We are preparing a small front-wheel-drive car with its engine set across the car. It needs a manual gearbox with the final drive and differential in the same unit, for an engine of 190 Nm that turns at up to 6,000 rpm.

1. Six forward speeds and reverse. Overall reduction: at least 13:1 in first for hill starts, at most 2.9:1 in sixth, at least 12:1 in reverse.
2. Every gear, reverse included, carries the full 190 Nm.
3. Forward gears change on the move without grinding. Reverse is picked only at rest, never by accident, and lights a lamp. Two gears must never engage together.
4. At most 440 mm from the engine face to the far end, and at most 40 kg dry.
5. The driveshaft line lies 186 mm behind and 22 mm below the crankshaft line. Driveshafts have 25 splines of module 1 and run in 35 mm seals.
6. The engine takes seven M10 bolts on a 172 mm radius, one M10 stud and two 14 mm hollow dowels. The clutch disc has 26 splines of module 0.8, the crankshaft a 15 mm pilot. Fluid from the pedal releases the clutch. The unit holds the engine's crank sensor, with its 16 mm barrel.
7. A body mount above the unit takes an upright M8 stud.
8. Two cables from the driver's lever end in sockets for 10 mm balls. The shift cable pulls with up to 200 N.
9. Oil at −30 to 120 °C, road salt outside. Oil must be checked and changed with the unit in the car.
10. 200,000 a year, at a works cost of 450 euros or less.
11. The maker is a gearbox works with its own foundry. Cutter grinding is short: at most four tooth sizes (modules) among the cut running gears. The line does no hand fitting, but may choose graded parts.

**Design reasoning**

**What 190 Nm becomes inside the box**

1. **Ratios.** First is 43/12 = 3.58, sixth 26/41 = 0.63 and the final drive 69/17 = 4.06. Overall that gives 14.5:1 and 2.6:1. The differential must carry 190 × 3.58 × 4.06 = 2,760 Nm.

2. **Worst tooth load among the six speeds.** First's pinion has a pitch radius of 16.4 mm, so its teeth carry 190/0.0164 = 11.6 kN. It gets a 17.5 mm face; the other speeds get about 13 mm.

**Fitting six speeds into 440 mm**

3. **Two shafts, 75 mm apart.** Three synchronisers stand at 63 mm pitch, and the unit is 148 + 246 = 394 mm long. Moving one synchroniser to a third shaft could save up to 63 mm. The limit doesn't ask for that, and the price aim rules out another shaft, two more bearings and a second final pinion.

4. **First and second run free on the output shaft, third to sixth on the input shaft.** A free gear needs a 45 mm bore for its needles. First's pinion has a root diameter of only 28 mm. Second's has 45.7 mm, which would leave a 0.35 mm wall. Both are therefore cut on the input shaft. Third's pinion has a 60 mm root and can run free.

5. **Driveshaft line.** The second stage has 125 mm centres. The two stages fold at the output shaft to reach the point 186 mm behind and 22 mm below the crankshaft.

6. **Three cut modules.** Third to sixth use module 2; first, second and the final drive use 2.5; reverse uses 3. Different helix angles bring all six pairs to 75 mm. On the output shaft the driven wheels and the final pinion have the same hand, so their thrusts oppose: in first, 16.4 − 5.1 = 11.3 kN is left for the taper bearings.

**Changing gear without grinding**

7. **One synchroniser, used three times.** The hubs, sleeves, blocking rings and dog rings are common to all forward gears, which serves the price aim. A sleeve has 8 mm of travel each way. The seated brass ring stands 1.05 mm off the dog teeth as a wear allowance. The dogs narrow by 4° a side behind their points, so torque draws the sleeve into gear.

8. **Reverse is a sliding spur idler.** A fourth synchroniser with its gear would take about 9.5 + 30.5 = 40 mm in place of the reverse wheel's 31 mm, and would still fit. Reverse is picked at rest, so the price aim decides against it. The idler always overlaps a 10-tooth pinion and slides 15 mm into a 34-tooth wheel. Reduction is 3.4 × 4.06 = 13.8:1. The cost is a small pinion: 190/0.015 = 12.7 kN on spur teeth, with flank pressure estimated at 2,500 MPa. This is a short-duty gear, yet it must carry 190 Nm, so its teeth must widen.

**One finger, four forks**

9. **Selecting.** One cable lifts an upright shaft in 7 mm steps; the other turns it. Its finger moves one fork, while an interlock fills the notches of the other three.

10. **Guarding reverse.** Beyond the fifth-sixth gate the interlock must push back a sprung pin. The spring is preloaded by 9.1 mm × 3 N/mm = 27 N, against about 11 N from the return spring there. The reverse fork works the lamp switch.

**Holding the shafts apart**

11. **Two aluminium housings,** split across the differential chamber, with 17 M8 bolts and two dowels. Magnesium would be lighter, but the mass limit doesn't need it. Plain walls are about 4 mm. Walls that carry bearings are thicker: 8 mm at the case end, 7.5 mm at the differential's outer end.

12. **Oil to the needles.** Ribs in the case end catch splash. Slots and funnels lead it through hollow end bolts into the bored shafts. The filler's lower edge sets the oil level 11 mm below the lips of the driveshaft seals.

**Making it at 200,000 a year**

- Housings, selector cover and brackets: die-cast A380, machined, with a clear conversion coat against salt. The castings need draft. Each housing's bearing seats and dowel holes are bored in one clamping.
- Shafts and gears: 16MnCr5, forged, turned, cut, carburised and ground. The cutters need run-out necks.
- Differential bevels: precision-forged teeth, so no cutter is needed.
- Synchroniser hubs, finger and end rings: sintered steel, with few levels.
- Blocking rings: forged brass with cut teeth.
- Forks and levers: stamped plate, one thickness each.
- Differential carrier: cast ductile iron.
- Funnels, fork pads and caps: injection-moulded.

**Bought parts**

Taper roller and needle bearings, seals, synchroniser struts, fasteners, plugs, graded shims, clutch slave cylinder and feed pipe, switch, and crank sensor.

**Order of assembly**

1. Weld the dog rings to the free gears and the hubs to the forks.
2. Stack both shafts and tighten their end bolts. Build the differential in its carrier.
3. Mesh the shafts and differential; add the idler, forks and rails.
4. Press the input seal and three bearing cups into the clutch housing, lower the gear set in, and bolt the idler spindle from the engine side.
5. Put funnels, chosen shims and cups into the gear case. Apply sealant, lower the case and bolt it.
6. Fit plugs, driveshaft seals, brackets and switch, then the selector built up in its cover.
7. Fit sensor, breather, slave cylinder and feed pipe. Leak-test, fill and run every gear.

**Check against the brief**

1. Ratios: met, at 14.5:1, 2.6:1 and 13.8:1. At 6,000 rpm, sixth turns the output shaft at 6,000 × 41/26 = 9,460 rpm; its bearings' speed limits must be checked.
2. Full torque: **missed in reverse**, which bears 190 Nm for moments only. Some casting edges are then estimated at 170 to 225 MPa, over A380's 160 MPa yield. First misses too by estimate, and every gear, the widened reverse included, is to be tested once the castings are stronger: the bearing walls are estimated below yield in first, but a few rib ends and an oil slot reach 200 MPa. There is no reserve for a stronger engine. Before release, reverse's pinion, idler and wheel must become wider, and the castings thicker at the overstressed ribs, edges and oil slot. Still to be worked out are the width at which reverse bears 190 Nm lastingly, the longer slide that a wider wheel asks of the idler and its finger, the shafts and gear case that lengthen with them, and the sections that keep the castings below yield in every gear. The model doesn't have these changes yet: it still shows the narrower reverse gears and the thinner castings.
3. Changing: one gear at a time is met by the interlock, the reverse guard by its sprung pin, and the lamp by its switch. Grinding is to be tested. Play leaves the sleeves 7.8 of their 8 mm.
4. Length: met as drawn, at 394 mm. The wider reverse gears must still be fitted into the 46 mm left: in neutral the idler stands clear behind the wheel, so 1 mm more on each lengthens the unit by 2 mm. Mass: estimated at 34.7 kg before reverse and the castings grow, to be weighed.
5. Driveshaft line, splines and seals: met, at 62.5 + 123.5 = 186 mm behind and 41.4 − 19.6 = 21.8 mm below, with 25 splines of module 1 and 35 mm seals.
6. Engine, clutch and sensor fits: met in size, with seven M10 bolts, a stud, two 14 mm dowel seats, 26 splines of module 0.8 and a 16 mm sensor hole. The 15 mm pilot ends 148 − 142 = 6 mm short of the engine face; whether the crankshaft reaches it must be checked.
7. Body mount: met, with an M8 stud on a bracket.
8. Cables: 10 mm balls, met. The 200 N pull gives about 250 MPa in the free horns of the forward forks' heads; the whole linkage is to be tested.
9. Oil service: met, with filler and drain plugs on the outer side. Temperature and salt are to be tested. At 120 °C the aluminium outgrows the steel by about 0.25 mm between the input bearings' seats, so the shims must be worked out for that. The clear coat protects less than paint.
10. Cost: not costed, so 450 euros isn't shown; every piece and operation must be priced before release. Common synchroniser parts, the sliding reverse and two shafts serve it.
11. Tooth sizes: met, with three. Hand fitting: met, since three chosen shims set the bearing preloads.

The thick flanges and bearing bosses, up to 10 mm, are harder to cast soundly than the plain walls. Stiffness asks for them, but their porosity stays open: places that prove unsound must be cored thinner before release.

design.py (build123d, millimetres) builds the pieces and their assembly, and ends with product, the parts list, where each made piece names the folder of its shop programs. Its other words: bodies: what moves as one, the first standing still; joins: how the copies of a body hold; joints: a tree, each at 0 in the pose drawn; stops: copies that meet at the end of a range; couples: gears, screws, belts and cables; followers: pushed along until they touch; springs: their two ends; order: each copy with the way it comes from, and how far; show: about six seconds of the product at work; stands: false if it is held, hung or bolted down; mounted: what a wall, door or bench holds; pushed: stays until it is moved on; part_of: the larger machine; yearly: how many are made in a year; spec: the ratings, loads, sizes and flows of such a product; turn: leaves its place by turning; tolerances: datums, sizes and fits that matter, by piece. Part 1 of 4:

FILE: design.py
"""Six-speed transverse manual transaxle. X runs along the shafts from the case joint toward the engine."""
from collections import namedtuple
from functools import cache
from math import acos, asin, atan, atan2, copysign, cos, degrees, dist, hypot, pi, radians, sin, sqrt, tan

from build123d import *


def polar(r, angle, centre=(0, 0)):
    return centre[0] + r * cos(radians(angle)), centre[1] + r * sin(radians(angle))


def bearing_to(a, b):
    return degrees(atan2(b[1] - a[1], b[0] - a[0]))


def between(a, b, share=0.5):
    return a[0] + (b[0] - a[0]) * share, a[1] + (b[1] - a[1]) * share


# ---- Shaft axes (y, z)
CENTRES, FINAL_CENTRES, OUTPUT_ANGLE, DIFF_ANGLE = 75, 125, 213.5, 171
INPUT = (0, 0)
OUTPUT = polar(CENTRES, OUTPUT_ANGLE)
DIFF = polar(FINAL_CENTRES, DIFF_ANGLE, OUTPUT)
RAIL_FAR, RAIL_NEAR = (40, 48), (-78, 38)

# ---- Teeth
Gear = namedtuple("Gear", "module teeth helix shift backlash", defaults=(0, 0, 0.12))


def pair(module, driving, driven, centres, shift=0, hand=1):
    helix = hand * degrees(acos(module * (driving + driven) / 2 / centres))
    return Gear(module, driving, helix, shift), Gear(module, driven, -helix, -shift)


def pitch_r(g):
    return g.module * g.teeth / 2 / cos(radians(g.helix))


def tip_r(g):
    return pitch_r(g) + g.module * (1 + g.shift)


def root_r(g):
    return tip_r(g) - 2.25 * g.module


SPEEDS = {1: pair(2.5, 12, 43, CENTRES, 0.35), 2: pair(2.5, 18, 35, CENTRES, 0.2), 3: pair(2, 29, 38, CENTRES),
          4: pair(2, 34, 33, CENTRES), 5: pair(2, 38, 29, CENTRES), 6: pair(2, 41, 26, CENTRES)}  # on the input, on the output
FINAL_PINION, RING_GEAR = pair(2.5, 17, 69, FINAL_CENTRES, 0.3, hand=-1)
REVERSE_PINION, IDLER, REVERSE_WHEEL = Gear(3, 10, 0, 0.42, 0.04), Gear(3, 22, 0, 0.1), Gear(3, 34)
SHAFT_SPLINE, CLUTCH_SPLINE, DRIVE_SPLINE, DOGS = Gear(1, 33, backlash=0.05), Gear(0.8, 26, backlash=0.05), Gear(1, 25), Gear(2, 36, backlash=0.3)  # the clutch disc has 26 splines, a driveshaft 25
IDLER_IN, IDLER_OUT = (pitch_r(IDLER) + pitch_r(g) + g.module * (IDLER.shift + g.shift) for g in (REVERSE_PINION, REVERSE_WHEEL))
IDLER_AT = polar(IDLER_IN, OUTPUT_ANGLE - degrees(acos((IDLER_IN**2 + CENTRES**2 - IDLER_OUT**2) / (2 * IDLER_IN * CENTRES))))

# ---- Synchronisers, measured from the middle of the hub
TRAVEL, HUB_WEB, HUB_HALF, SLEEVE_HALF, FACE, FIRST_FACE, END_PLAY = 8, 4, 9, 9.5, 13, 17.5, 0.1  # in gear, the sleeve still covers the struts' balls
GEAR_FACE = SLEEVE_HALF + TRAVEL
UNIT = GEAR_FACE + FACE
GEAR_BORE_R, GEAR_HUB_R, HUB_RIM_R, RECESS_R = 22.5, 26, 31.6, 46.5  # first's wide rim stands over the sleeve, round this recess
SLEEVE_R, GROOVE_R, GROOVE_W, SLEEVE_BORE_R, SLEEVE_ROOT_R = 45.5, 41.5, 7.9, 34.2, 38.3
CONE_START, CONE_R, CONE_ANGLE, DOG_START = 5.2, 28.2, 6.5, 13.2  # the cone starts beyond the reach of a strut that follows a worn ring
RING_START, RING_TEETH, RING_END, RING_R, RING_PLAY = 4.5, 9.8, 11.8, 31.2, 0.04
OIL_GROOVES, OIL_GROOVE_D, OIL_GROOVE_R = 6, 3, 28.2  # they let the oil out from between the cones
WIPERS, WIPER_PITCH, WIPER = 8, 0.75, (0.4, 0.3)  # fine grooves round the blocking ring's cone, which cut the oil film: width, depth
POINT_ANGLE, BACK_TAPER = 120, 4  # the roof on a tooth's end; the dogs narrow behind it, so that torque draws the sleeve into gear
UNDERCUT, UNDERCUT_R, UNDERCUT_Z = 8, 3, (5, 8.5)  # the sleeve's teeth narrow behind their points too: degrees, the cutter's radius, from, to
# A strut passes over the gear's hub, and stays in the notch of one blocking ring while it presses the other
KEY_ANGLES, KEY_W, KEY_HALF, KEY_FLOOR, KEY_TOP, KEY_BALL, NOTCH_W, NOTCH_END = (60, 180, 300), 10, 7.7, GEAR_HUB_R + 0.5, 33.6, 5, 13, 8
RAMP, RAMP_DEPTH, RAMP_FLAT = 30, 1.2, 1  # the sleeve's groove for the keys' balls
KEY_BALL_R = SLEEVE_BORE_R + RAMP_DEPTH + RAMP_FLAT / 2 * tan(radians(RAMP)) - KEY_BALL / 2 / cos(radians(RAMP))

# ---- Places along the shafts
FINAL_X, FINAL_FACE, REVERSE_FACE, REVERSE_HUB, WASHER, FIXED_FACE, END_RING = 2, 30, 13, 31, 2, 12.5, 3
SYNC_X = [FINAL_X - REVERSE_HUB - UNIT - k * (2 * UNIT + WASHER) for k in range(3)]
SYNC_AT = [OUTPUT, INPUT, INPUT]
STATIONS = {n: (SYNC_X[(n - 1) // 2], SYNC_AT[(n - 1) // 2], 1 if n % 2 else -1) for n in SPEEDS}  # hub, shaft and side of each free gear
STACK_END, FRONT_X, INPUT_X, SHIM = SYNC_X[2] - UNIT, FINAL_X + FINAL_FACE, 4.5, 1  # shims are chosen to set each shaft's preload
INPUT_FRONT, OUTPUT_FRONT, REAR_BEARING, DIFF_BEARING = (25, 52, 16.25, 15), (30, 62, 17.25, 16), (25, 47, 15, 15), (40, 68, 19, 19)  # 30205, 30206, 32005, 32008: bore, outside, width, cone
NEEDLES, INPUT_SEAL, DRIVE_SEAL, SELECTOR_SEAL, SEAL_LIP, SEAL_X = (35, 45, UNIT - HUB_WEB), (24, 40, 7), (35, 56, 8), (14, 22, 4), 4, 35
REAR_SEAT, INPUT_SEAT, OUTPUT_SEAT = STACK_END - END_RING - REAR_BEARING[2], INPUT_X + INPUT_FRONT[2], FRONT_X + OUTPUT_FRONT[2]
JOURNAL_R, NECK_RS, NECK_FILLET, LAND_R, LAND, RUN_OUT, CLUTCH_SPLINE_X, PILOT_R, INPUT_END = 12.5, (15.1, 18, 14, 12.5), 2, NEEDLES[0] / 2, 3, 11, (105, 135), 7.5, 142
END_BOLT, END_HEAD, END_SOCKET, END_BORE, END_THREAD = (16, 16), (15.5, 4.5), (8, 9), 7.5, 19  # M16 x 1.5 and hollow; it clamps a shaft's stack through the rear cone
OIL_HOLE, OIL_RING, FUNNEL_R, FUNNEL_DEPTH, FUNNEL_WALL, SPOUT = 3, (15.5, 3), 21, 5.5, 1.2, (3.3, 4)  # the way of the oil to the needles; the groove under a race: radius, width
# The idler is measured from the engine's end of its teeth. It stays in mesh with the long pinion, so that only the wheel's teeth have to be found
IDLER_X, IDLER_TRAVEL, IDLER_FACE, PINION_START, IDLER_NOSE, IDLER_GROOVE, IDLER_BACK = -12, 15, 16, -17, 4, (-24.8, -19.5), -27.8
IDLER_NEEDLES, IDLER_GROOVE_R, IDLER_NOSE_R, IDLER_COLLAR_R = (25, 32, 26), 18.5, 19, 22  # HK2526
SPINDLE_R, SPINDLE_SEAT, SPINDLE_HEAD, SPINDLE_THREAD, SPINDLE_BOSS = IDLER_NEEDLES[0] / 2, (IDLER_X + IDLER_TRAVEL + IDLER_NOSE, 52), (19, 7.5), 23, (19, 57)
RUNNING, TIGHT, BEARING_FIT, SLIP, EDGE = 0.025, 0.035, 0.007, 0.02, 0.6  # running and tight fits on a shaft's radius, a slip fit on a bore's; a chamfer
CUP_FIT, DOWEL_HOLES = 0.06, (7.97, 8.05)  # off the seats of taper bearings; a dowel's tight and easy hole

# ---- Differential, measured from the cross pin
DIFF_X, DIFF_LEFT, DIFF_RIGHT = 57, -23, 112
BEVEL_MODULE, SIDE_TEETH, PINION_TEETH, BEVEL_PRESSURE, BEVEL_BACKLASH, TOE = 4.5, 14, 10, 25, 0.4, 0.66
SIDE_BACK, SIDE_HUB_R, SIDE_END, PINION_BACK, CROSS_PIN_R, CROSS_PIN_L, LOCK_PIN, LOCK_AT = 28, 18, 39, 35.5, 9, 98, (5, 50), 43.5
PIN_FLAT, PIN_FLAT_AT, PIN_FLAT_L = 8.3, 26, 20  # flats on the cross pin's unloaded sides take oil into the pinions
POCKET_R, POCKET_CORNER, CUP_R, CUP_END, FLANGE_R, FLANGE_Z, FLANGE_T, REGISTER_R, OIL_WINDOW = 41, 12, 50, 38, 71, -26, 12, 46, 25
TRUNNION_R, DRIVE_BORE_R, RING_BOLT_R, RING_BOLTS, RING_WEB, RING_RIM_R, RING_FACE, RING_PIN = 25, 14.25, 61, 8, 10, 89, 28, (10, 20)
SIDE_SEAT = SIDE_BACK + SHIM

# ---- Shift mechanism; the selector shaft stands at (x, y)
SELECTOR, SELECTOR_R, GATE, NEUTRAL_Z = (-89, -20), 7, 7, 69
FINGER_R, FINGER_TIP, NOSE_R, NOSE_TIP, LEAD_IN = 21, 12, 39, 8, (1.5, 2)  # the finger's lobe moves the forward forks, its nose the idler's; chamfers of the interlock
FORK_T, FORK_BAND, FORK_BEND, FORK_EYE, FORK_PLAY, GATE_PLAY = 5, 12, 7.5, 15.1, 0.15, 0.2
HEAD_Y, THROAT_Y, REVERSE_Y, NOTCH_FLOOR, HEAD_END, NOTCH_HALF, HORN = -4, 2.5, 13, 24, 35, 11.9, 7  # a forward fork's notch widens behind its throat, round the nose
BRIDGE = [(-78, 49, 1), (-78, -8, 1), (-23, -8, 1), (-16, 21, 12), (29, 21, 8), (29, 49, 1)]  # it carries the first-second fork over the input shaft
PAD_SIZE, PAD_WALL, PAD_PIP, PAD_HOLE = (11, 14), GROOVE_W / 2 - FORK_T / 2 - FORK_PLAY, (6.6, 0.5), 3  # depth, height; the pips' place and height
SHIFT_ANGLE = degrees(asin((TRAVEL + FORK_PLAY) / FINGER_R))
RAIL_R, RAIL_BORE, FORK_HUB_R, FORK_HUB_L, LOW_HUB_L, FORK_PIN_AT, RAIL_X = 7, 8, 9, 75, 28, 8, (-218, 35)
HUB_ROOM = 1  # a fork is relieved round the hub that slides past it on the other rail
RAIL_MOUTHS = {RAIL_FAR: (-202, 22), RAIL_NEAR: (-191, 8)}  # the near rail is pinned to the first-second fork and slides in both housings
Fork = namedtuple("Fork", "x axis groove rail level neck hub")  # hub: where its tube starts, from the plate
FORKS = {"1-2": Fork(SYNC_X[0], OUTPUT, GROOVE_R, RAIL_NEAR, -1, (HEAD_Y, 29), -21), "3-4": Fork(SYNC_X[1], INPUT, GROOVE_R, RAIL_NEAR, 0, (HEAD_Y, 29), -42),
         "5-6": Fork(SYNC_X[2], INPUT, GROOVE_R, RAIL_FAR, 1, (20, HEAD_END), -7), "R": Fork(IDLER_X + sum(IDLER_GROOVE) / 2, IDLER_AT, IDLER_GROOVE_R, RAIL_FAR, 2, (REVERSE_Y, HEAD_END), -35)}
FINGER_LOW, FINGER_HUB_R, FINGER_EDGE, PUNCH_LAND, SPRING_PIN, CAM_R, CAM_Z, CAM_DROP, DETENT_BALL, DETENT_END = -12, 11, 0.8, 0.15, (5, 20), 17, -5, 1.2, 6, 47
FINGER_HORN = [(FINGER_TIP / 2 + 0.02, 0), (12, 0), (9.3, 14.5), (FINGER_TIP / 2 + 0.02, 14.5)]
EAR_T, EAR_R, BLADE, BLADE_GAP, DETENT_SCREW = 6, 8, 24, 4, 8
GUIDE, GUIDE_PIN, GUIDE_HOLES, GUIDE_BOSS = (-12.5, -47), (10, 45), (9.97, 10.3), (8, 92.5, 107)  # the pin that keeps the interlock from turning; its boss: radius, from, to
SPRING_ROD, ROD_D, ROD_FLATS, ROD_THREAD, ROD_FOOT, ROD_WASHER, EAR_HOLE = (-14, -29), 8, 9, 10, 22, (8.1, 14, 1), 11
BALL_OUT, EAR_LOW, EAR_HIGH = CAM_R - CAM_DROP + DETENT_BALL / 2, FINGER_LOW - END_PLAY - EAR_T, FORK_T / 2 + END_PLAY + EAR_T
ROD_COLLAR = NEUTRAL_Z + EAR_LOW, NEUTRAL_Z + EAR_LOW + EAR_T + END_PLAY  # both springs press their washers on it, with the interlock's ear between
Spring = namedtuple("Spring", "wire outer coils free fitted")
COVER_Z, COVER_T, TOWER_R, TOWER_TOP = 102, 6, 13.5, 124
UPPER_SPRING, LOWER_SPRING = Spring(1, 12, 10, 51, COVER_Z - ROD_COLLAR[1] - ROD_WASHER[2]), Spring(1.3, 12, 10, 45, ROD_COLLAR[0] - ROD_WASHER[2] - ROD_FOOT)  # the lower one also bears the lever's weight
DETENT_SEAT = BALL_OUT + DETENT_BALL / 2 - 0.75  # the ball sits in the spring's end
DETENT_SPRING = Spring(1.1, 5.8, 10, 22.5, DETENT_END - DETENT_SCREW - DETENT_SEAT)
# A preloaded pin meets the interlock in the fifth-sixth gate, and has to be pushed back to reach reverse
GUARD, GUARD_PIN, GUARD_HEAD, GUARD_BOSS, GUARD_PLUG = (2.5, -47), (6, 14), (10, 2), (8.5, 133), (12, 10)  # its boss: radius, top; M12 x 1.5
GUARD_SEAT = NEUTRAL_Z + EAR_HIGH + GATE + GUARD_PIN[1]
GUARD_SPRING = Spring(1.1, 9.6, 8, 31.5, GUARD_BOSS[1] - GUARD_PLUG[1] - GUARD_SEAT - GUARD_HEAD[1])
WINDOW = [(-89, 19, 6.5), (-95, -10, 10), (-103, -49, 9.5), (-101.5, -67, 10.5), (-86.5, -67, 10), (-84, -10, 10)]
COVER_SCREWS, COVER_DOWELS, COVER_DOWEL, COVER_DOWEL_HOLES = [(-94, -85), (-73.5, 16), (-104, 25)], [(-111.5, 0), (-72, -79)], (6, 12), (5.97, 6.05)
COLLAR_R, COLLAR_Z, COLLAR_GROOVE_R, DRIVE_PIN, DRIVE_PIN_HOLE, DRIVE_PIN_Z = 17, 122, 11, (6, 18), 5.97, 137  # groove and pin
SELECT_X, SELECT_PIVOT, DRIVE_ARM, SELECT_BALL, PIVOT_D = -65, (-46, 128), 29, polar(23, 243), 8  # the cable's arm stands square to the cable in mid-swing
PIVOT_BUSH, BUSH_FLANGE, LUG_T, LUG_SPAN = (10, 7.5), (15, 1), 7, 29
LEVER_Z, LEVER_T, BALL_AT, BALL_D, BALL_H, STUD_SHANK = 144, 6, (-36, -30), 10, 12, 6
WEIGHT = [(-18, -27, 3), (31, -33, 5), (39, -24, 5), (47, -28, 5), (80, -34, 20), (115, -14, 15), (118, 18, 15), (100, 40, 12), (78, 42, 6),
          (76, 20, 5), (56, 4, 20), (14, 10, 12), (-18, 10, 8)]  # corners with their radii
LEVER_ARM, LEVER_HEEL = [(-30, -18, 8), (-50, -29, 8), (-38, -43, 8), (-22, -28, 8)], [(22, 12, 12), (2, 20, 15), (-19, 12, 12), (-19, -10, 8)]
RIVETS, RIVET_D, RIVET_FLARE = [(27, -16), (86, 6)], 6, 8.6

# ---- Both housings, joined with liquid gasket, as is the selector cover; outlines are drawn taut round circles (y, z, r)
WALL, RIB, DRAFT, STOCK, FLANGE_X, FLANGE_W, BOLT_OUT, BOSS_R, EAR_THICK = 4, 3.6, 1.5, 0.5, 16, 4, 8.5, 9, 7
JOINT = [(*INPUT, 69), (32, 80, 35), (-92, 78, 37), (*DIFF, 114.5), (*OUTPUT, 72)]


def on_joint(circle, angle, following=None, share=0):
    """A bolt's place on a circle of the joint, or on the straight from there to the following one."""
    here, there = (polar(JOINT[k][2] + BOLT_OUT, angle, JOINT[k][:2]) for k in (circle, circle if following is None else following))
    return between(here, there, share)


CASE_BOLTS = [*(on_joint(3, 101 + 27.3 * k) for k in range(7)), on_joint(3, 281, 4, 0.35), on_joint(4, 285), on_joint(4, 306, 0, 0.7), on_joint(0, 335),
              on_joint(0, 1, 1, 0.3), on_joint(1, 15), on_joint(1, 90, 2, 0.1), on_joint(1, 90, 2, 0.58), on_joint(2, 102), on_joint(2, 102.5, 3, 0.53)]
DOWELS = [on_joint(3, 251), on_joint(0, 358)]
SEAM, LABEL_R, LABELS = (5, 0.4), 116.6, ((-9.5, 1.8, -223, -239), (11, 2.8, -224, -245))  # a step round each rim: place, height; sunken panels in the rims: x, radius, both ends (y)
EARS = [(polar(131, 204, DIFF), polar(114, 203, DIFF), 9), ((-181, 128), (-178, 94), 8)]  # tip, root, radius

# ---- Gear case
# x, then the circles round the input shaft, the far rail, the near rail and the output shaft
BARREL = [(-8, (*INPUT, 68.5), (32, 80, 34.5), (-92, 78, 36.5), (*OUTPUT, 71.5)), (-24, (*INPUT, 68), (32, 79, 34), (-91, 77, 36), (*OUTPUT, 71)),
          (-41, (*INPUT, 67), (31, 64, 33), (-86, 61, 35), (*OUTPUT, 70)), (-108, (*INPUT, 64.5), (30, 63, 32), (-80, 60, 33), (*OUTPUT, 63)),
          (-130, (*INPUT, 64), (29.5, 55, 31.5), (-78, 40, 23.5), (*OUTPUT, 60)), (-199, (*INPUT, 62), (29, 54, 31), (-78, 38, 16), (*OUTPUT, 49)),
          (-207, (*INPUT, 60), (30, 49, 27.5), (-78, 38, 12), (*OUTPUT, 48)), (-221, (*INPUT, 57), (22, 32, 26), (-68, 22, 18), (*OUTPUT, 46.5)),
          (-226, (*INPUT, 40), (10, 18, 24), (-60, 2, 26), (*OUTPUT, 45)), (-239, (*INPUT, 31), (4, 8, 23.5), (-54, -16, 22), (*OUTPUT, 38))]
DISH = [(-8, 114), (-17, 113), (-26, 109), (-35, 101), (-41, 88), (-44, 39)]  # x, r
LEFT_FACE, RAIL_BOSS_END, PLUG_X = -62, -225, -46
END_BOSS, END_BOSS_END = (-40, 50), -230
FINS = [((0, 73), 180, [(-150, 99), (-150, 104), (-116, 128), (-80, 157), (-66, 170), (-54, 196), (-44, 228), (-30, 238), (-12, 241), (-12, 99)]),
        ((0, 22), 180, [(-206, 80), (-206, 101), (-146, 123), (-98, 138), (-70, 156), (-38, 186), (-30, 186), (-30, 80)]),
        (OUTPUT, 212, [(-232, 30), (-232, 42), (-190, 56), (-135, 71), (-100, 92), (-66, 130), (-42, 146), (-28, 148), (-28, 30)]),
        (OUTPUT, 250, [(-230, 30), (-230, 52), (-170, 68), (-100, 78), (-40, 82), (-12, 83), (-12, 30)])]  # root, direction, edge (x, distance)
CASE_RIBS = [(-137, [(-98, 22), (-96, 72), (-76, 86), (-30, 99), (-12, 100), (-12, 22)]), (-163, [(-64, 22), (-62, 72), (-40, 87), (-12, 93), (-12, 22)])]  # y, edge (x, z)
POCKET_WALL = -100, [(-152, 22), (-150, 73), (-112, 92), (-50, 102), (-26, 103), (-26, 22)]
MOUNT_BOLTS, MOUNT_THREAD = [(-160, -85, 89), (-180, 25, 108), (-142, 25, 108)], 19
BRACKET_X, BRACKET_BOLTS = -27, [on_joint(2, 102.5, 3, 0.77), on_joint(2, 102.5, 3, 0.27)]
SWITCH_AT, SWITCH_Z, SWITCH_D, PLUNGER_D = (-38, 17), 109.5, 12, 8  # M12 x 1.5; the bend of the reverse fork lifts its plunger
EYE_AT, EYE_Y, EYE_D = (-71, 104), 57, 15  # the lifting eye is a lug of the casting
PLUGS, PLUG_D, PLUG_HOLE = [polar(64, 199, DIFF), polar(94, 255, DIFF)], 16, 26  # filler, which sets the oil's level, and drain; M16 x 1.5
PLUG_THREAD, PLUG_HEAD, PLUG_RING, PLUG_RECESS = 12, (21, 3), (16.2, 19.9, 1.5), 22  # DIN 908 on a DIN 7603 ring, both sunk in the boss
PLUG_SEAT = PLUG_X + PLUG_HEAD[1] + PLUG_RING[2]
DISH_RIBS, DISH_RIBS_X = (86, 110, 134, 158, 178, 232, 280, 305), -14  # they carry the ring gear's thrust
END_WALL, DISH_WALL, FLANGE_WEB = 8, 7.5, 7  # the walls that carry the bearings, and the web inside the flange
REAR_D, DIFF_SEAT = REAR_BEARING[1] - CUP_FIT, DIFF_BEARING[1] - CUP_FIT
LEFT_SEAT, REAR_FLOOR = DIFF_LEFT - DIFF_BEARING[2] - SHIM, REAR_SEAT - SHIM
FUNNEL_SEAT, DOME_R, DOME_END, OIL_SLOT, GUTTER_RIBS = REAR_FLOOR - FUNNEL_DEPTH, 27, -246, 6, (62, 118)  # ribs catch the splash, and a slot leads it behind each funnel
DOWEL, BRACKET_THREAD, COVER_THREAD, CASE_THREAD, COVER_PAD = (8, 20), 17, 12, 28, ((-122, -63), (-95, 35))

# ---- Clutch housing
RIGHT_FACE, ENGINE_X, RIM_X, RIM_R = 146, 148, 139.5, 161
BELL = [(32, (*INPUT, 64), (31, 78, 32), (-88, 75, 33), (*OUTPUT, 68)), (36.5, (*INPUT, 90), (27, 70, 48), (-81, 67, 44), (-52, -37, 80)),
        (50, (4, 0, 110), (20, 50, 80), (-67, 53, 64.5), (-36, -26, 100.5)), (76, (7, 0, 126), (12, 28, 111), (-45, 37, 92.5), (-21, -16, 120)),
        (106, (4, 0, 151), (2, 5, 150.5), (-4, 3, 150), (-2, -4, 151)), (143, (4, 0, 152), (2, 5, 151.5), (-4, 3, 151), (-2, -4, 152))]
CONE = [(34, 103), (44, 94), (100, 63), (113, 41), (131, 39.5), (137, 34.5), (RIGHT_FACE, 34)]  # x, r
FOOT = [(-180, 23), (-289, 31), (-297, -59), (-280, -83), (-176, -50)], [(-182, 20), (-287, 28), (-295, -57), (-278, -81), (-178, -48)]  # at the joint, at its mouth
ENGINE_BOLT_R, TOP_BOLTS, OTHER_BOLTS, ENGINE_DOWELS, STUD_AT = 172, (94, 115), (55, 12, 325, 285, 240), (12, 240), (-159, 44)  # the other bolts

BELL_RIBS = [(-13, [(20, 108), (26, 128), (55, 146), (124, 180)]), (-70, [(44, 112), (53, 134), (124, 166)]), (-125, [(12, 108), (24, 120), (108, 106)]),
             (-160, [(32, 100), (67, 81), (100, 58)]), (45, [(34, 110), (112, 148)]), (100, [(46, 84), (112, 120)])]  # y, top edge (x, z)
BELL_BOSSES = [(64, 20, 153, 137), (44, -85, 139, 116), (70, -108, 127, 107)]  # x, y, top, floor of the cored hole

RIB_EYE, RIB_EYE_Z = [(90, -178.5, 4.3), (108, -172.7, 4.3)], (46, 68)  # a slotted swelling of the rib that runs to the stud; the slot's floor, and its top
FOOT_RIBS = [((-282, -70), 262, [(84, 23), (87, 17), (108, 15), (111, 11), (136, 9)], 25), ((-292, -38), 180, [(34, 12), (38, 9.5), (78, 8.5)], 12.5),
             ((-290, -55), 190, [(136, 8.5)], 11), ((-284, 27), 165, [(128, 7)], 9.5)]  # root, direction, edge (x, height), height at the joint
SENSOR_X, SENSOR_ANGLE, SENSOR_PAD, SENSOR_D, SENSOR_UP, SENSOR_BOLT, SENSOR_EAR, SENSOR_R = 123, 140, 158, 16, 9, -10, 4, 11
BREATHER_AT, BREATHER_Z, BREATHER_L, BREATHER_D, BREATHER_SEAT = (30, 34), 126, 48, 11, 8
SLAVE_X, SLAVE_BOLTS, PIPE_X, PIPE_Y, PIPE_HOLE = 60, [polar(46, 30), polar(46, 300)], 71, 128, SENSOR_D  # one drill opens the holes of the sensor and of the pipe's grommet
IDLER_RIBS, FLOOR_RIBS, FLOOR_RIBS_X = (25, 70, 115), [*((OUTPUT, a) for a in (100, 235, 270, 305)), (INPUT, 345), (INPUT, 75)], 56
FLOOR_PAD, FLOOR_PAD_X, FLOOR_TAPER = [(*INPUT, 45), (*OUTPUT, 55)], (41.5, 39), 10  # the floor thickens toward the bearings: outline, top and foot, run to rise
LOAD_RIB, TIE_RIBS = 6, (-18, 18)  # the thickness of these ribs; the angles of the pair that ties the two bearings' bosses
BOSS_NECK = polar(31.5, bearing_to(INPUT, IDLER_AT))  # cored; it ties the idler's boss to the input bearing's
MAGNET_AT, MAGNET_X, MAGNET = (-86, -92), 32, (20, 3)  # ferrite, in the sump and clear of the ring gear
RIGHT_SEAT, ENGINE_THREAD, ENGINE_DOWEL, STUD_IN, STUD_OUT = DIFF_RIGHT + DIFF_BEARING[2], 20, 14, 12, 60
CLUTCH_SEATS = [(INPUT, INPUT_FRONT[1] - CUP_FIT, SPINDLE_SEAT[0] + STOCK, INPUT_SEAT), (INPUT, INPUT_SEAL[1], SEAL_X, SEAL_X + 8), (OUTPUT, OUTPUT_FRONT[1] - CUP_FIT, FRONT_X + 1, OUTPUT_SEAT),
                (DIFF, DIFF_SEAT, DIFF_RIGHT - 3, RIGHT_SEAT), (IDLER_AT, 2 * (SPINDLE_R + SLIP), *SPINDLE_SEAT), *((at, 2 * RAIL_R, mouth, RAIL_X[1] - EDGE) for at, (_, mouth) in RAIL_MOUTHS.items()),
                (DIFF, DRIVE_SEAL[1], RIGHT_SEAT, RIGHT_FACE + 1), (MAGNET_AT, MAGNET[0] + 0.2, MAGNET_X - STOCK, MAGNET_X + MAGNET[1])]  # place, diameter, mouth, floor

# ---- Brackets, shield and caps; plans are drawn taut round circles (x, y, r)
MOUNT_PARTING, MOUNT_SEAT, MOUNT_TOP, MOUNT_TOWER_TOP, MOUNT_STUD = 108, 117, 146, 180, (-167, -18)
MOUNT_FOOT = [(-160, -85, 24), (-161, -52, 25)]
MOUNT_BODY = [(-180, -66, 6), (-155, -46, 7), (-155, 2, 7), (-179, 0, 7)]
MOUNT_TOWER, TOWER_NICK = [(-177, -30, 6), (-156, -28, 6), (-156, -14, 6), (-177, -14, 6)], (-170, -39)
MOUNT_WING = [(-150, -72, 12), (-131, -18, 9), (-131, 1, 9), (-150, -2, 12)]
MOUNT_TAB = (-195, -65, -54, 3)  # tip, both sides, thickness
BRACKET_T, BRACKET_PARTING, STEP_Z, SEAT_T, SEAT_W = 6, 113, 150, 6, 21
BRACKET_PLATE = [(-197, 92, 8), (-121, 105, 6), (-120, 113, 2), (-121, 126, 20), (-130, 156, 1), (-186, 156, 1), (-198, 113, 2)]  # y, z
SHIFT_SEAT, SHIFT_SEAT_U, SHIFT_SEAT_TOPS = ((2, -184), (19, -131)), (33, 175), (199, 192)  # plan; middle of the U; heights at both ends
SELECT_SEAT_Y, SELECT_SEAT_X, SELECT_SEAT_U, SELECT_SEAT_TOP, SEAT_FLOOR = -150, -77, (-46, 139), 153, 12
SELECT_LEAN = 15  # the seat aims its cable at the ball of the select lever
SHIELD_T, SHIELD_X, SHIELD_SPAN = 2, 15, (-21, 1.5)
SHIELD_PLAY = 0.15  # the foot forks round the sensor's body, so that it cannot turn on its bolt
SHIELD_BLADE = [(20, 8, 20), (48, 5.5, 4), (69, 17, 1.5), (29, 18, 40)]
CAP_WALL, CAP_GRIP, WHITE_FLANGE, RED_FLANGE = 1.6, (20, 28, 12), (44, 2), (56, 7)

TILT, LIFT = 18, 156.9
POSE = Pos(0, 0, LIFT) * Rot(0, -TILT, 0)
SLOPE = tan(radians(DRAFT))
CUT, FOOTED = Mode.SUBTRACT, (Align.CENTER, Align.CENTER, Align.MIN)


# ---- Shapes that many pieces share
def axial(x, at=INPUT, turn=0, way=1):
    """Puts a round piece on a shaft, its Z toward the engine or (way -1) away from it."""
    return Pos(x, *at) * Plane.YZ.location * Rot(0, 0, turn) * Rot(90 - 90 * way, 0, 0)


def face(points):
    return Face(points if isinstance(points, Wire) else Wire.make_polygon(points))


def turned(profile):
    """A section of (r, z), revolved about Z."""
    with BuildPart() as piece:
        with BuildSketch(Plane.XZ):
            add(face(profile))
        revolve(axis=Axis.Z)
    return piece.solid()


def stepped(*steps):
    """The outline of (r, from z, to z) steps."""
    return [(r, z) for r, *span in steps for z in span]


def solid_of(outline):
    return turned([(0, outline[0][1]), *outline, (0, outline[-1][1])])


def bore_of(r, top, bottom, edge=EDGE):
    """A bore with both mouths chamfered, from the top down."""
    return [(r + edge, top), (r, top - edge), (r, bottom + edge), (r + edge, bottom)]


def rod(r, bottom, top, edge=1):
    return [(r - edge, bottom), (r, bottom + edge), (r, top - edge), (r - edge, top)]


def ring(bore, outside, height, edge=0.3):
    return turned([*bore_of(bore / 2, height, 0, edge), *rod(outside / 2, 0, height, edge)])


def block(xs, ys, zs):
    return Solid.make_box(*(abs(b - a) for a, b in (xs, ys, zs)), Plane((min(xs), min(ys), min(zs))))


def prism(plane, outline, a, b):
    """A wire or a list of corners, drawn on a plane and carried from offset a to b."""
    return plane * Solid.extrude(Pos(0, 0, a) * face(outline), (0, 0, b - a))


def round_x(at, *rows):
    """A round body along X, from rows of (x, r)."""
    return axial(0, at) * solid_of([(r, x) for x, r in rows])


def bore_x(at, d, x0, x1):
    return round_x(at, (x0, d / 2), (x1, d / 2))


def post(at, r, top, foot, slope=SLOPE):
    """An upright boss or core pin that widens from its top to its foot."""
    return Pos(*at) * solid_of([(r, top), (r + abs(top - foot) * slope, foot)])


TAP_DRILL, RELIEF = {6: 5, 8: 6.8, 10: 8.5, 12: 10.5, 16: 14.5}, 3  # a counterbore takes the run-out of a stud's thread


def drilled(d, depth, thread=None, thread_depth=None):
    """A hole down from z = 0 that ends in a 140 degree point, tapped if a thread is given."""
    upper = stepped((thread / 2, 1, -thread_depth), (d / 2, -thread_depth, -depth)) if thread else stepped((d / 2, 1, -depth))
    return turned([(0, 1), *upper, (0, -depth - d / 2 * tan(radians(20)))])


def tapped(thread, depth):
    return drilled(TAP_DRILL[thread], depth + 4, thread, depth)


def belt(circles, grow=0):
    """The taut outline round circles (u, v, r) that are listed anticlockwise."""
    runs = [bearing_to(a, b) - degrees(acos((a[2] - b[2]) / dist(a[:2], b[:2]))) for a, b in zip(circles, circles[1:] + circles[:1])]
    arcs = [[polar(r + grow, runs[k - 1] + (runs[k] - runs[k - 1]) % 360 * t, (u, v)) for t in (0, 0.5, 1)] for k, (u, v, r) in enumerate(circles)]
    return Wire([e for a, b in zip(arcs, arcs[1:] + arcs[:1]) for e in (Edge.make_three_point_arc(*a), Edge.make_line(a[2], b[0]))])


def rounded(corners, inset=0):
    """An outline from corners (u, v, radius). Without a radius, a shallow corner is swept and a sharp one eased."""
    spots, arcs = [Vector(c[:2]) for c in corners], []
    inward = sum((a.cross(b) for a, b in zip(spots, spots[1:] + spots[:1])), Vector()).normalized() * inset
    for k, corner in enumerate(corners):
        come, go = spots[k] - spots[k - 1], spots[(k + 1) % len(spots)] - spots[k]
        bend = radians(come.get_angle(go))
        r = corner[2] if len(corner) > 2 else 60 if bend < 0.9 else 4
        leg, come, go = min(r * tan(bend / 2), 0.48 * come.length, 0.48 * go.length), come.normalized(), go.normalized()
        arcs.append(Edge.make_tangent_arc(spots[k] - come * leg + inward.cross(come), come, spots[k] + go * leg + inward.cross(go)))
    return Wire([e for a, b in zip(arcs, arcs[1:] + arcs[:1]) for e in (a, Edge.make_line(a @ 1, b @ 0))])


def lofted(sections, plane=Plane.YZ):
    """A ruled body through (offset, outline) sections."""
    return Solid.make_loft([plane.offset(at) * wire for at, wire in sections], ruled=True)


def tapered(circles, root, tip, plane=Plane.YZ, grow=0, slope=SLOPE):
    """A belt outline, drawn with draft from its root to its tip."""
    return lofted([(root, belt(circles, grow)), (tip, belt(circles, grow - abs(tip - root) * slope))], plane)


def rib(plane, outline, pull, thick=RIB):
    """A rib with rounded edges in the plane, which thins by 0.8 degrees a side toward the angle pull."""
    tip = Vector(polar(max(u * cos(radians(pull)) + v * sin(radians(pull)) for u, v, *_ in outline), pull))
    layers = [rounded(outline, 0.4 * thick * (1 - sqrt(1 - k * k))).rotate(Axis(tip, polar(1, pull + 90)), 0.8 * k).moved(Pos(0, 0, k * thick / 2)) for k in (-1, -0.75, 0, 0.75, 1)]
    return plane * Solid.make_loft(layers)


def upright(y):
    return Plane.XZ.offset(-y)


def radial(at, angle):
    """The plane along X through a point (y, z), its v running out at that angle."""
    return Plane((0, *at), x_dir=(1, 0, 0), z_dir=(0, -sin(radians(angle)), cos(radians(angle))))


def tooth_angles(g):
    return [180 + 360 * (k + 0.5) / g.teeth for k in range(g.teeth)]


def half_tooth(g, r):
    """Half the angle that an involute tooth fills at radius r."""
    pressure = atan(tan(radians(20)) / cos(radians(g.helix)))
    here = acos(min(1, pitch_r(g) * cos(pressure) / r))
    return degrees((pi / 2 + 2 * g.shift * tan(radians(20))) / g.teeth - g.backlash / 2 / pitch_r(g) + tan(pressure) - pressure - tan(here) + here)


def twist(g, length):
    return degrees(length * tan(radians(g.helix)) / pitch_r(g))


def tooth_outline(g):
    low, top, pitch, a = root_r(g) + 0.25 * g.module, tip_r(g), 360 / g.teeth, tooth_angles(g)[0]
    flank = [(r, half_tooth(g, r)) for r in (low, 0.55 * low + 0.45 * top, top)]
    rise, fall = [polar(r, a - h) for r, h in flank], [polar(r, a + h) for r, h in flank[::-1]]
    return Wire(Edge.make_three_point_arc(*points) for points in
                (rise, (rise[2], polar(top, a), fall[0]), fall, (fall[2], polar(root_r(g), a + pitch / 2), polar(low, a + pitch - flank[0][1]))))


def toothed(g, z0, z1, taper=0):
    """Involute teeth from z0 to z1, with a gap at -X in the middle of the face; with a taper they thin toward z1."""
    tooth, all_round = tooth_outline(g), lambda shapes: [Rot(0, 0, 360 * k / g.teeth) * shape for k in range(g.teeth) for shape in shapes]
    if g.helix:
        sections = [Pos(0, 0, z0 + (z1 - z0) * k / 3) * Rot(0, 0, twist(g, z1 - z0) * (k / 3 - 0.5)) * tooth for k in range(4)]
    elif taper:
        sections = [Pos(0, 0, z0) * tooth, Pos(0, 0, z1) * tooth_outline(g._replace(backlash=g.backlash + 2 * (z1 - z0) * tan(radians(taper))))]
    else:
        return prism(Plane.XY, Wire(all_round(tooth.edges())), z0, z1)
    return Solid(Shell([*all_round(Shell.make_loft(sections).faces()), *(Face(Wire(all_round(end.edges()))) for end in (sections[0], sections[-1]))]))


def gap_angles(g):
    return [a + 180 / g.teeth for a in tooth_angles(g)]


def spline_outline(g, inner, outer, play, angles, wider=0):
    """Straight flanks that touch the involute at the pitch circle."""
    half = lambda r: wider + degrees((pi * g.module / 4 + play - (r - pitch_r(g)) * tan(radians(20))) / pitch_r(g))
    return [polar(r, a + side * half(r)) for a in angles for r, side in ((inner, -1), (outer, -1), (outer, 1), (inner, 1))]


def socket_outline(g):
    return spline_outline(g, pitch_r(g) - 0.8 * g.module, tip_r(g) + 0.04, 0.02, tooth_angles(g))


def through(outline):
    return prism(Plane.XY, outline, -60, 60)


Points = namedtuple("Points", "angles start end depth")  # V-cuts along the gaps, which meet in a ridge on each tooth


def points_of(g):
    depth = round(pi * tip_r(g) / g.teeth / tan(radians(POINT_ANGLE / 2)) + 0.05, 1)
    return Points(gap_angles(g), tip_r(g) + 2.5 * g.module, root_r(g) + 0.9 * g.module, depth)


def roof_cuts(points, z, way=1):
    """They point the ends of the teeth at z, which look up or (way -1) down."""
    top, r = 0.2 * way * points.depth, 1.2 * points.depth * tan(radians(POINT_ANGLE / 2))
    cut = prism(Plane.YZ, [(0, -way * points.depth), (r, top), (-r, top)], points.start, points.end) + Pos(points.end, 0) * turned([(0, -way * points.depth), (r, top), (0, top)])
    return [Pos(0, 0, z) * Rot(0, 0, a) * cut for a in points.angles]


# ---- Gear case
def joint_flange(root, tip):
    """The bolt flange of either housing, with its seam, bosses and pry ears."""
    return [tapered(JOINT, root, tip, grow=FLANGE_W - SEAM[1]), tapered(JOINT, root, copysign(SEAM[0], root + tip), grow=FLANGE_W),
            *(round_x(at, (root, BOSS_R), (tip, BOSS_R - FLANGE_X * SLOPE)) for at in CASE_BOLTS + DOWELS),
            *(tapered([(*a, r), (*b, r + 3)], root, root - EAR_THICK) for a, b, r in EARS)]


def label(x, r, *ends):
    """The slide that sinks a panel into a flange's rim."""
    return tapered([(x, y, r) for y in ends], 65, 250, Plane.XY, slope=-SLOPE / 3) - bore_x(DIFF, 2 * LABEL_R, -30, 30)


def pin_x(at, d, mouth, end):
    """A core pin along X, d across at its mouth."""
    return round_x(at, (mouth, d / 2), (end, d / 2 - abs(end - mouth) * SLOPE))


def pin_z(at, d, mouth, end):
    return Pos(*at) * solid_of([(d / 2, mouth), (d / 2 - abs(end - mouth) * SLOPE, end)])


def lead_in(at, d, mouth, way):
    """A cast cone at the mouth of a bored seat, which runs in along X (way 1) or against it."""
    return round_x(at, (mouth - way, d / 2 + 1.2), (mouth + 3 * way, d / 2 - 0.6))


def oil_slot(at):
    """From the top of a rear bearing's boss, past the cup and the funnel, into the pocket behind them."""
    rows = (STACK_END - END_RING, OIL_SLOT / 2 + 0.6, 31), (REAR_FLOOR + 5, OIL_SLOT / 2 + 0.3, 30), (REAR_FLOOR, OIL_SLOT / 2 + 0.2, 26), (FUNNEL_SEAT - 2, OIL_SLOT / 2, 22.8)
    return Pos(0, *at) * lofted([(x, rounded([(-half, 12, 1), (half, 12, 1), (half, top, 1), (-half, top, 1)])) for x, half, top in rows])

@cache
def gear_case_form():
    """As cast: the outer body, and the hollows that the core, the cavity and the top slide leave in it."""
    end, left, r, mouth = BARREL[-1][0], DIFF_LEFT - 1, REAR_BEARING[1] / 2, STACK_END - END_RING - 1
    with BuildPart() as room:
        add([tapered(JOINT, 2, FLANGE_WEB - FLANGE_X, grow=-WALL), lofted([(x + (WALL if x < -200 else 2), belt(circles, -WALL)) for x, *circles in BARREL]),
             round_x(DIFF, *((max(x + WALL, DISH[-1][0] + DISH_WALL), r - WALL - 0.5) for x, r in DISH[:-1]))])
        split(bisect_by=Plane.YZ.offset(end + END_WALL))
        add([*(round_x(at, (end - 2, r + 5.5), (mouth, r + 4.5)) for at in (INPUT, OUTPUT)), *(round_x(at, (end, 13), (x, 11.5)) for at, (x, _) in RAIL_MOUTHS.items()),
             *(rib(radial(at, a), [(end - 2, r + 1), (mouth, r + 1), (mouth, 48), (end - 2, 48)], 0) for at in (INPUT, OUTPUT) for a in GUTTER_RIBS),
             round_x(DIFF, (LEFT_FACE, 40.5), (DISH_RIBS_X + 1, 39)), *(round_x(at, (LEFT_FACE, 13.5), (PLUG_SEAT + PLUG_THREAD, 12.5)) for at in PLUGS),
             *(rib(radial(DIFF, a), [(-46, 36), (DISH_RIBS_X, 36), (DISH_RIBS_X, 114), (-46, 114)], 0) & round_x(DIFF, *DISH) for a in DISH_RIBS)], mode=CUT)
        add([*(round_x(at, (STACK_END, r - 0.4), (REAR_FLOOR + STOCK, r - 1), (REAR_FLOOR + STOCK, FUNNEL_R - 0.3), (FUNNEL_SEAT + STOCK, FUNNEL_R - 0.5),
                       (FUNNEL_SEAT + STOCK, FUNNEL_R - 2.8), (FUNNEL_SEAT - 2, FUNNEL_R - 3)) for at in (INPUT, OUTPUT)),
             *(pin_x(at, 13.5, x + 1, RAIL_X[0] + STOCK) for at, (x, _) in RAIL_MOUTHS.items()), pin_x(END_BOSS, 15, -200, END_BOSS_END + WALL),
             round_x(DIFF, (DISH_RIBS_X + 2, 33.7), (left - 18.5, 32.8), (left - 18.5, 27.6), (left - 25, 27.3))])
        add([*(cut for at in (INPUT, OUTPUT) for cut in (oil_slot(at), lead_in(at, REAR_D, mouth, -1))), lead_in(DIFF, DIFF_SEAT, DISH_RIBS_X + 1, -1),
             *(lead_in(at, 2 * RAIL_R, x, -1) for at, (x, _) in RAIL_MOUTHS.items())])
    with BuildPart() as case:
        add([*joint_flange(STOCK, -FLANGE_X), lofted([(x, belt(circles)) for x, *circles in BARREL]), round_x(DIFF, *DISH, (LEFT_FACE + 10, 34), (LEFT_FACE, 33))])
        add([*(round_x(at, (-204, 12.5), (tip + 4, 11.8), (tip + 1, 10), (tip, 7)) for at, tip in ((RAIL_NEAR, RAIL_BOSS_END), (RAIL_FAR, RAIL_BOSS_END), (END_BOSS, END_BOSS_END))),
             *(round_x(at, (end + 6, DOME_R + 0.5), (DOME_END + 3, DOME_R - 0.5), (DOME_END, DOME_R - 4)) for at in (INPUT, OUTPUT)), *(rib(radial(at, angle), edge, 180) for at, angle, edge in FINS)])
        add([*(rib(upright(y), edge, 180) for y, edge in CASE_RIBS), rib(upright(POCKET_WALL[0]), POCKET_WALL[1], 135),
             *(round_x((y, z), (x - 4, 2.8), (x - 3, 3.6), (-36, 4.5)) for y, ((x, z), *_) in CASE_RIBS), *(round_x(at, (BRACKET_X, 8), (STOCK, 8.7)) for at in BRACKET_BOLTS)])
        add([*(post((x, y), 9.5, z + STOCK, z - 45) for x, y, z in MOUNT_BOLTS), tapered(WINDOW, 70, COVER_Z + STOCK, Plane.XY, grow=7.4),
             *(post(at, 6.5, COVER_Z + STOCK, 70) for at in COVER_SCREWS + COVER_DOWELS), post(SWITCH_AT, 10, SWITCH_Z + STOCK, 88),
             *(round_x(at, (PLUG_X, 12.5), (PLUG_X + PLUG_HOLE, 13.4)) for at in PLUGS),
             rib(upright(EYE_Y), [(EYE_AT[0] - 17, 66), (EYE_AT[0] - 12, EYE_AT[1] + 13, 10), (EYE_AT[0] + 9, EYE_AT[1] + 13, 10), (EYE_AT[0] + 23, 90), (-12, 112), (-12, 66)], 90, 4.5)])
        add(label(*LABELS[0]), mode=CUT)
    core = [room.part, *(pin_x(at, 8.4, 1, -FLANGE_X - 1) for at in CASE_BOLTS), *(pin_x(at, 7.4, 1, -FLANGE_X - 1) for at in DOWELS), *(pin_x(at, 6.4, 1, -13) for at in BRACKET_BOLTS)]
    cavity = [pin_x(DIFF, 55.2, LEFT_FACE - 1, left - 24) + lead_in(DIFF, DRIVE_SEAL[1], LEFT_FACE, 1), *(pin_x(at, 6.4, BRACKET_X - 1, -15) for at in BRACKET_BOLTS),
              *(pin_x(at, PLUG_RECESS - STOCK, PLUG_X - 1, PLUG_SEAT - STOCK) + pin_x(at, 14, PLUG_SEAT - 1, PLUG_SEAT + 10) for at in PLUGS)]
    slide = [tapered(WINDOW, COVER_Z + 2, 72, Plane.XY, grow=1), *(pin_z((x, y), 8.1, z + 1, z - depth) for (x, y, z), depth in zip(MOUNT_BOLTS, (31, 21, 21))),
             *(pin_z(at, 4.7, COVER_Z + 1, 88) for at in COVER_SCREWS), *(pin_z(at, 5.2, COVER_Z + 1, 93) for at in COVER_DOWELS), pin_z(SWITCH_AT, 10, SWITCH_Z + 1, 88)]
    return case.part, core, cavity, slide


@cache
def make_gear_case():
    outer, *hollows = gear_case_form()
    with BuildPart() as case:
        add(outer)
        add(sum(hollows, []), mode=CUT)
        split(bisect_by=Plane.YZ, keep=Keep.BOTTOM)
        add([*(axial(0, at) * solid_of(stepped((FUNNEL_R, FUNNEL_SEAT, REAR_FLOOR), (REAR_D / 2, REAR_FLOOR, STACK_END))) for at in (INPUT, OUTPUT)),
             round_x(DIFF, (LEFT_FACE - 1, DRIVE_SEAL[1] / 2), (LEFT_SEAT, DRIVE_SEAL[1] / 2), (LEFT_SEAT, DIFF_SEAT / 2), (DISH_RIBS_X + 2, DIFF_SEAT / 2)),
             *(axial(0, at) * solid_of(stepped((RAIL_R - 0.15, RAIL_X[0], RAIL_X[0] + EDGE), (RAIL_R, RAIL_X[0] + EDGE, x + 1))) for at, (x, _) in RAIL_MOUTHS.items()),
             *(bore_x(at, d, 1, -FLANGE_X - 1) for d, places in ((9, CASE_BOLTS), (DOWEL_HOLES[1], DOWELS)) for at in places),
             *(axial(BRACKET_X, at, way=-1) * drilled(TAP_DRILL[8], -BRACKET_X + 1, 8, BRACKET_THREAD) for at in BRACKET_BOLTS),
             *(axial(0, at) * solid_of(stepped((PLUG_RECESS / 2, PLUG_X - 1, PLUG_SEAT), (PLUG_D / 2, PLUG_SEAT, PLUG_X + PLUG_HOLE))) for at in PLUGS),
             prism(upright(EYE_Y), Wire.make_circle(EYE_D / 2, Plane(EYE_AT)), -4, 4)], mode=CUT)
        add([block(*COVER_PAD, (COVER_Z, COVER_Z + 1)), *(post((x, y), 10.5, z + 6, z, 0) for x, y, z in (*MOUNT_BOLTS, (*SWITCH_AT, SWITCH_Z)))], mode=CUT)
        add([*(Pos(at) * tapped(10, MOUNT_THREAD) for at in MOUNT_BOLTS), *(Pos(*at, COVER_Z) * tapped(6, COVER_THREAD + 5) for at in COVER_SCREWS),
             *(Pos(*at, COVER_Z) * drilled(5.8, COVER_DOWEL[1] / 2 + 1, COVER_DOWEL_HOLES[0], COVER_DOWEL[1] / 2) for at in COVER_DOWELS), post(SWITCH_AT, SWITCH_D / 2, SWITCH_Z + 1, 90, 0)], mode=CUT)
    return case.part


# ---- Clutch housing
def slide_zone(y0, side):
    """What the upper (side 1) or lower die slide spans, between the flange and the rim."""
    lean = 250 * tan(radians(0.7))
    return Solid.extrude(face([(FLANGE_X, y0, 0), (RIM_X, y0, 0), (RIM_X + lean, y0, side * 250), (FLANGE_X - lean, y0, side * 250)]), (0, 260 - y0, 0))


SENSOR_SEAT = Plane((SENSOR_X, *polar(SENSOR_PAD, SENSOR_ANGLE)), x_dir=(1, 0, 0), z_dir=(0, *polar(1, SENSOR_ANGLE)))
TOP_BOLTS_AT = [polar(ENGINE_BOLT_R, a) for a in TOP_BOLTS]
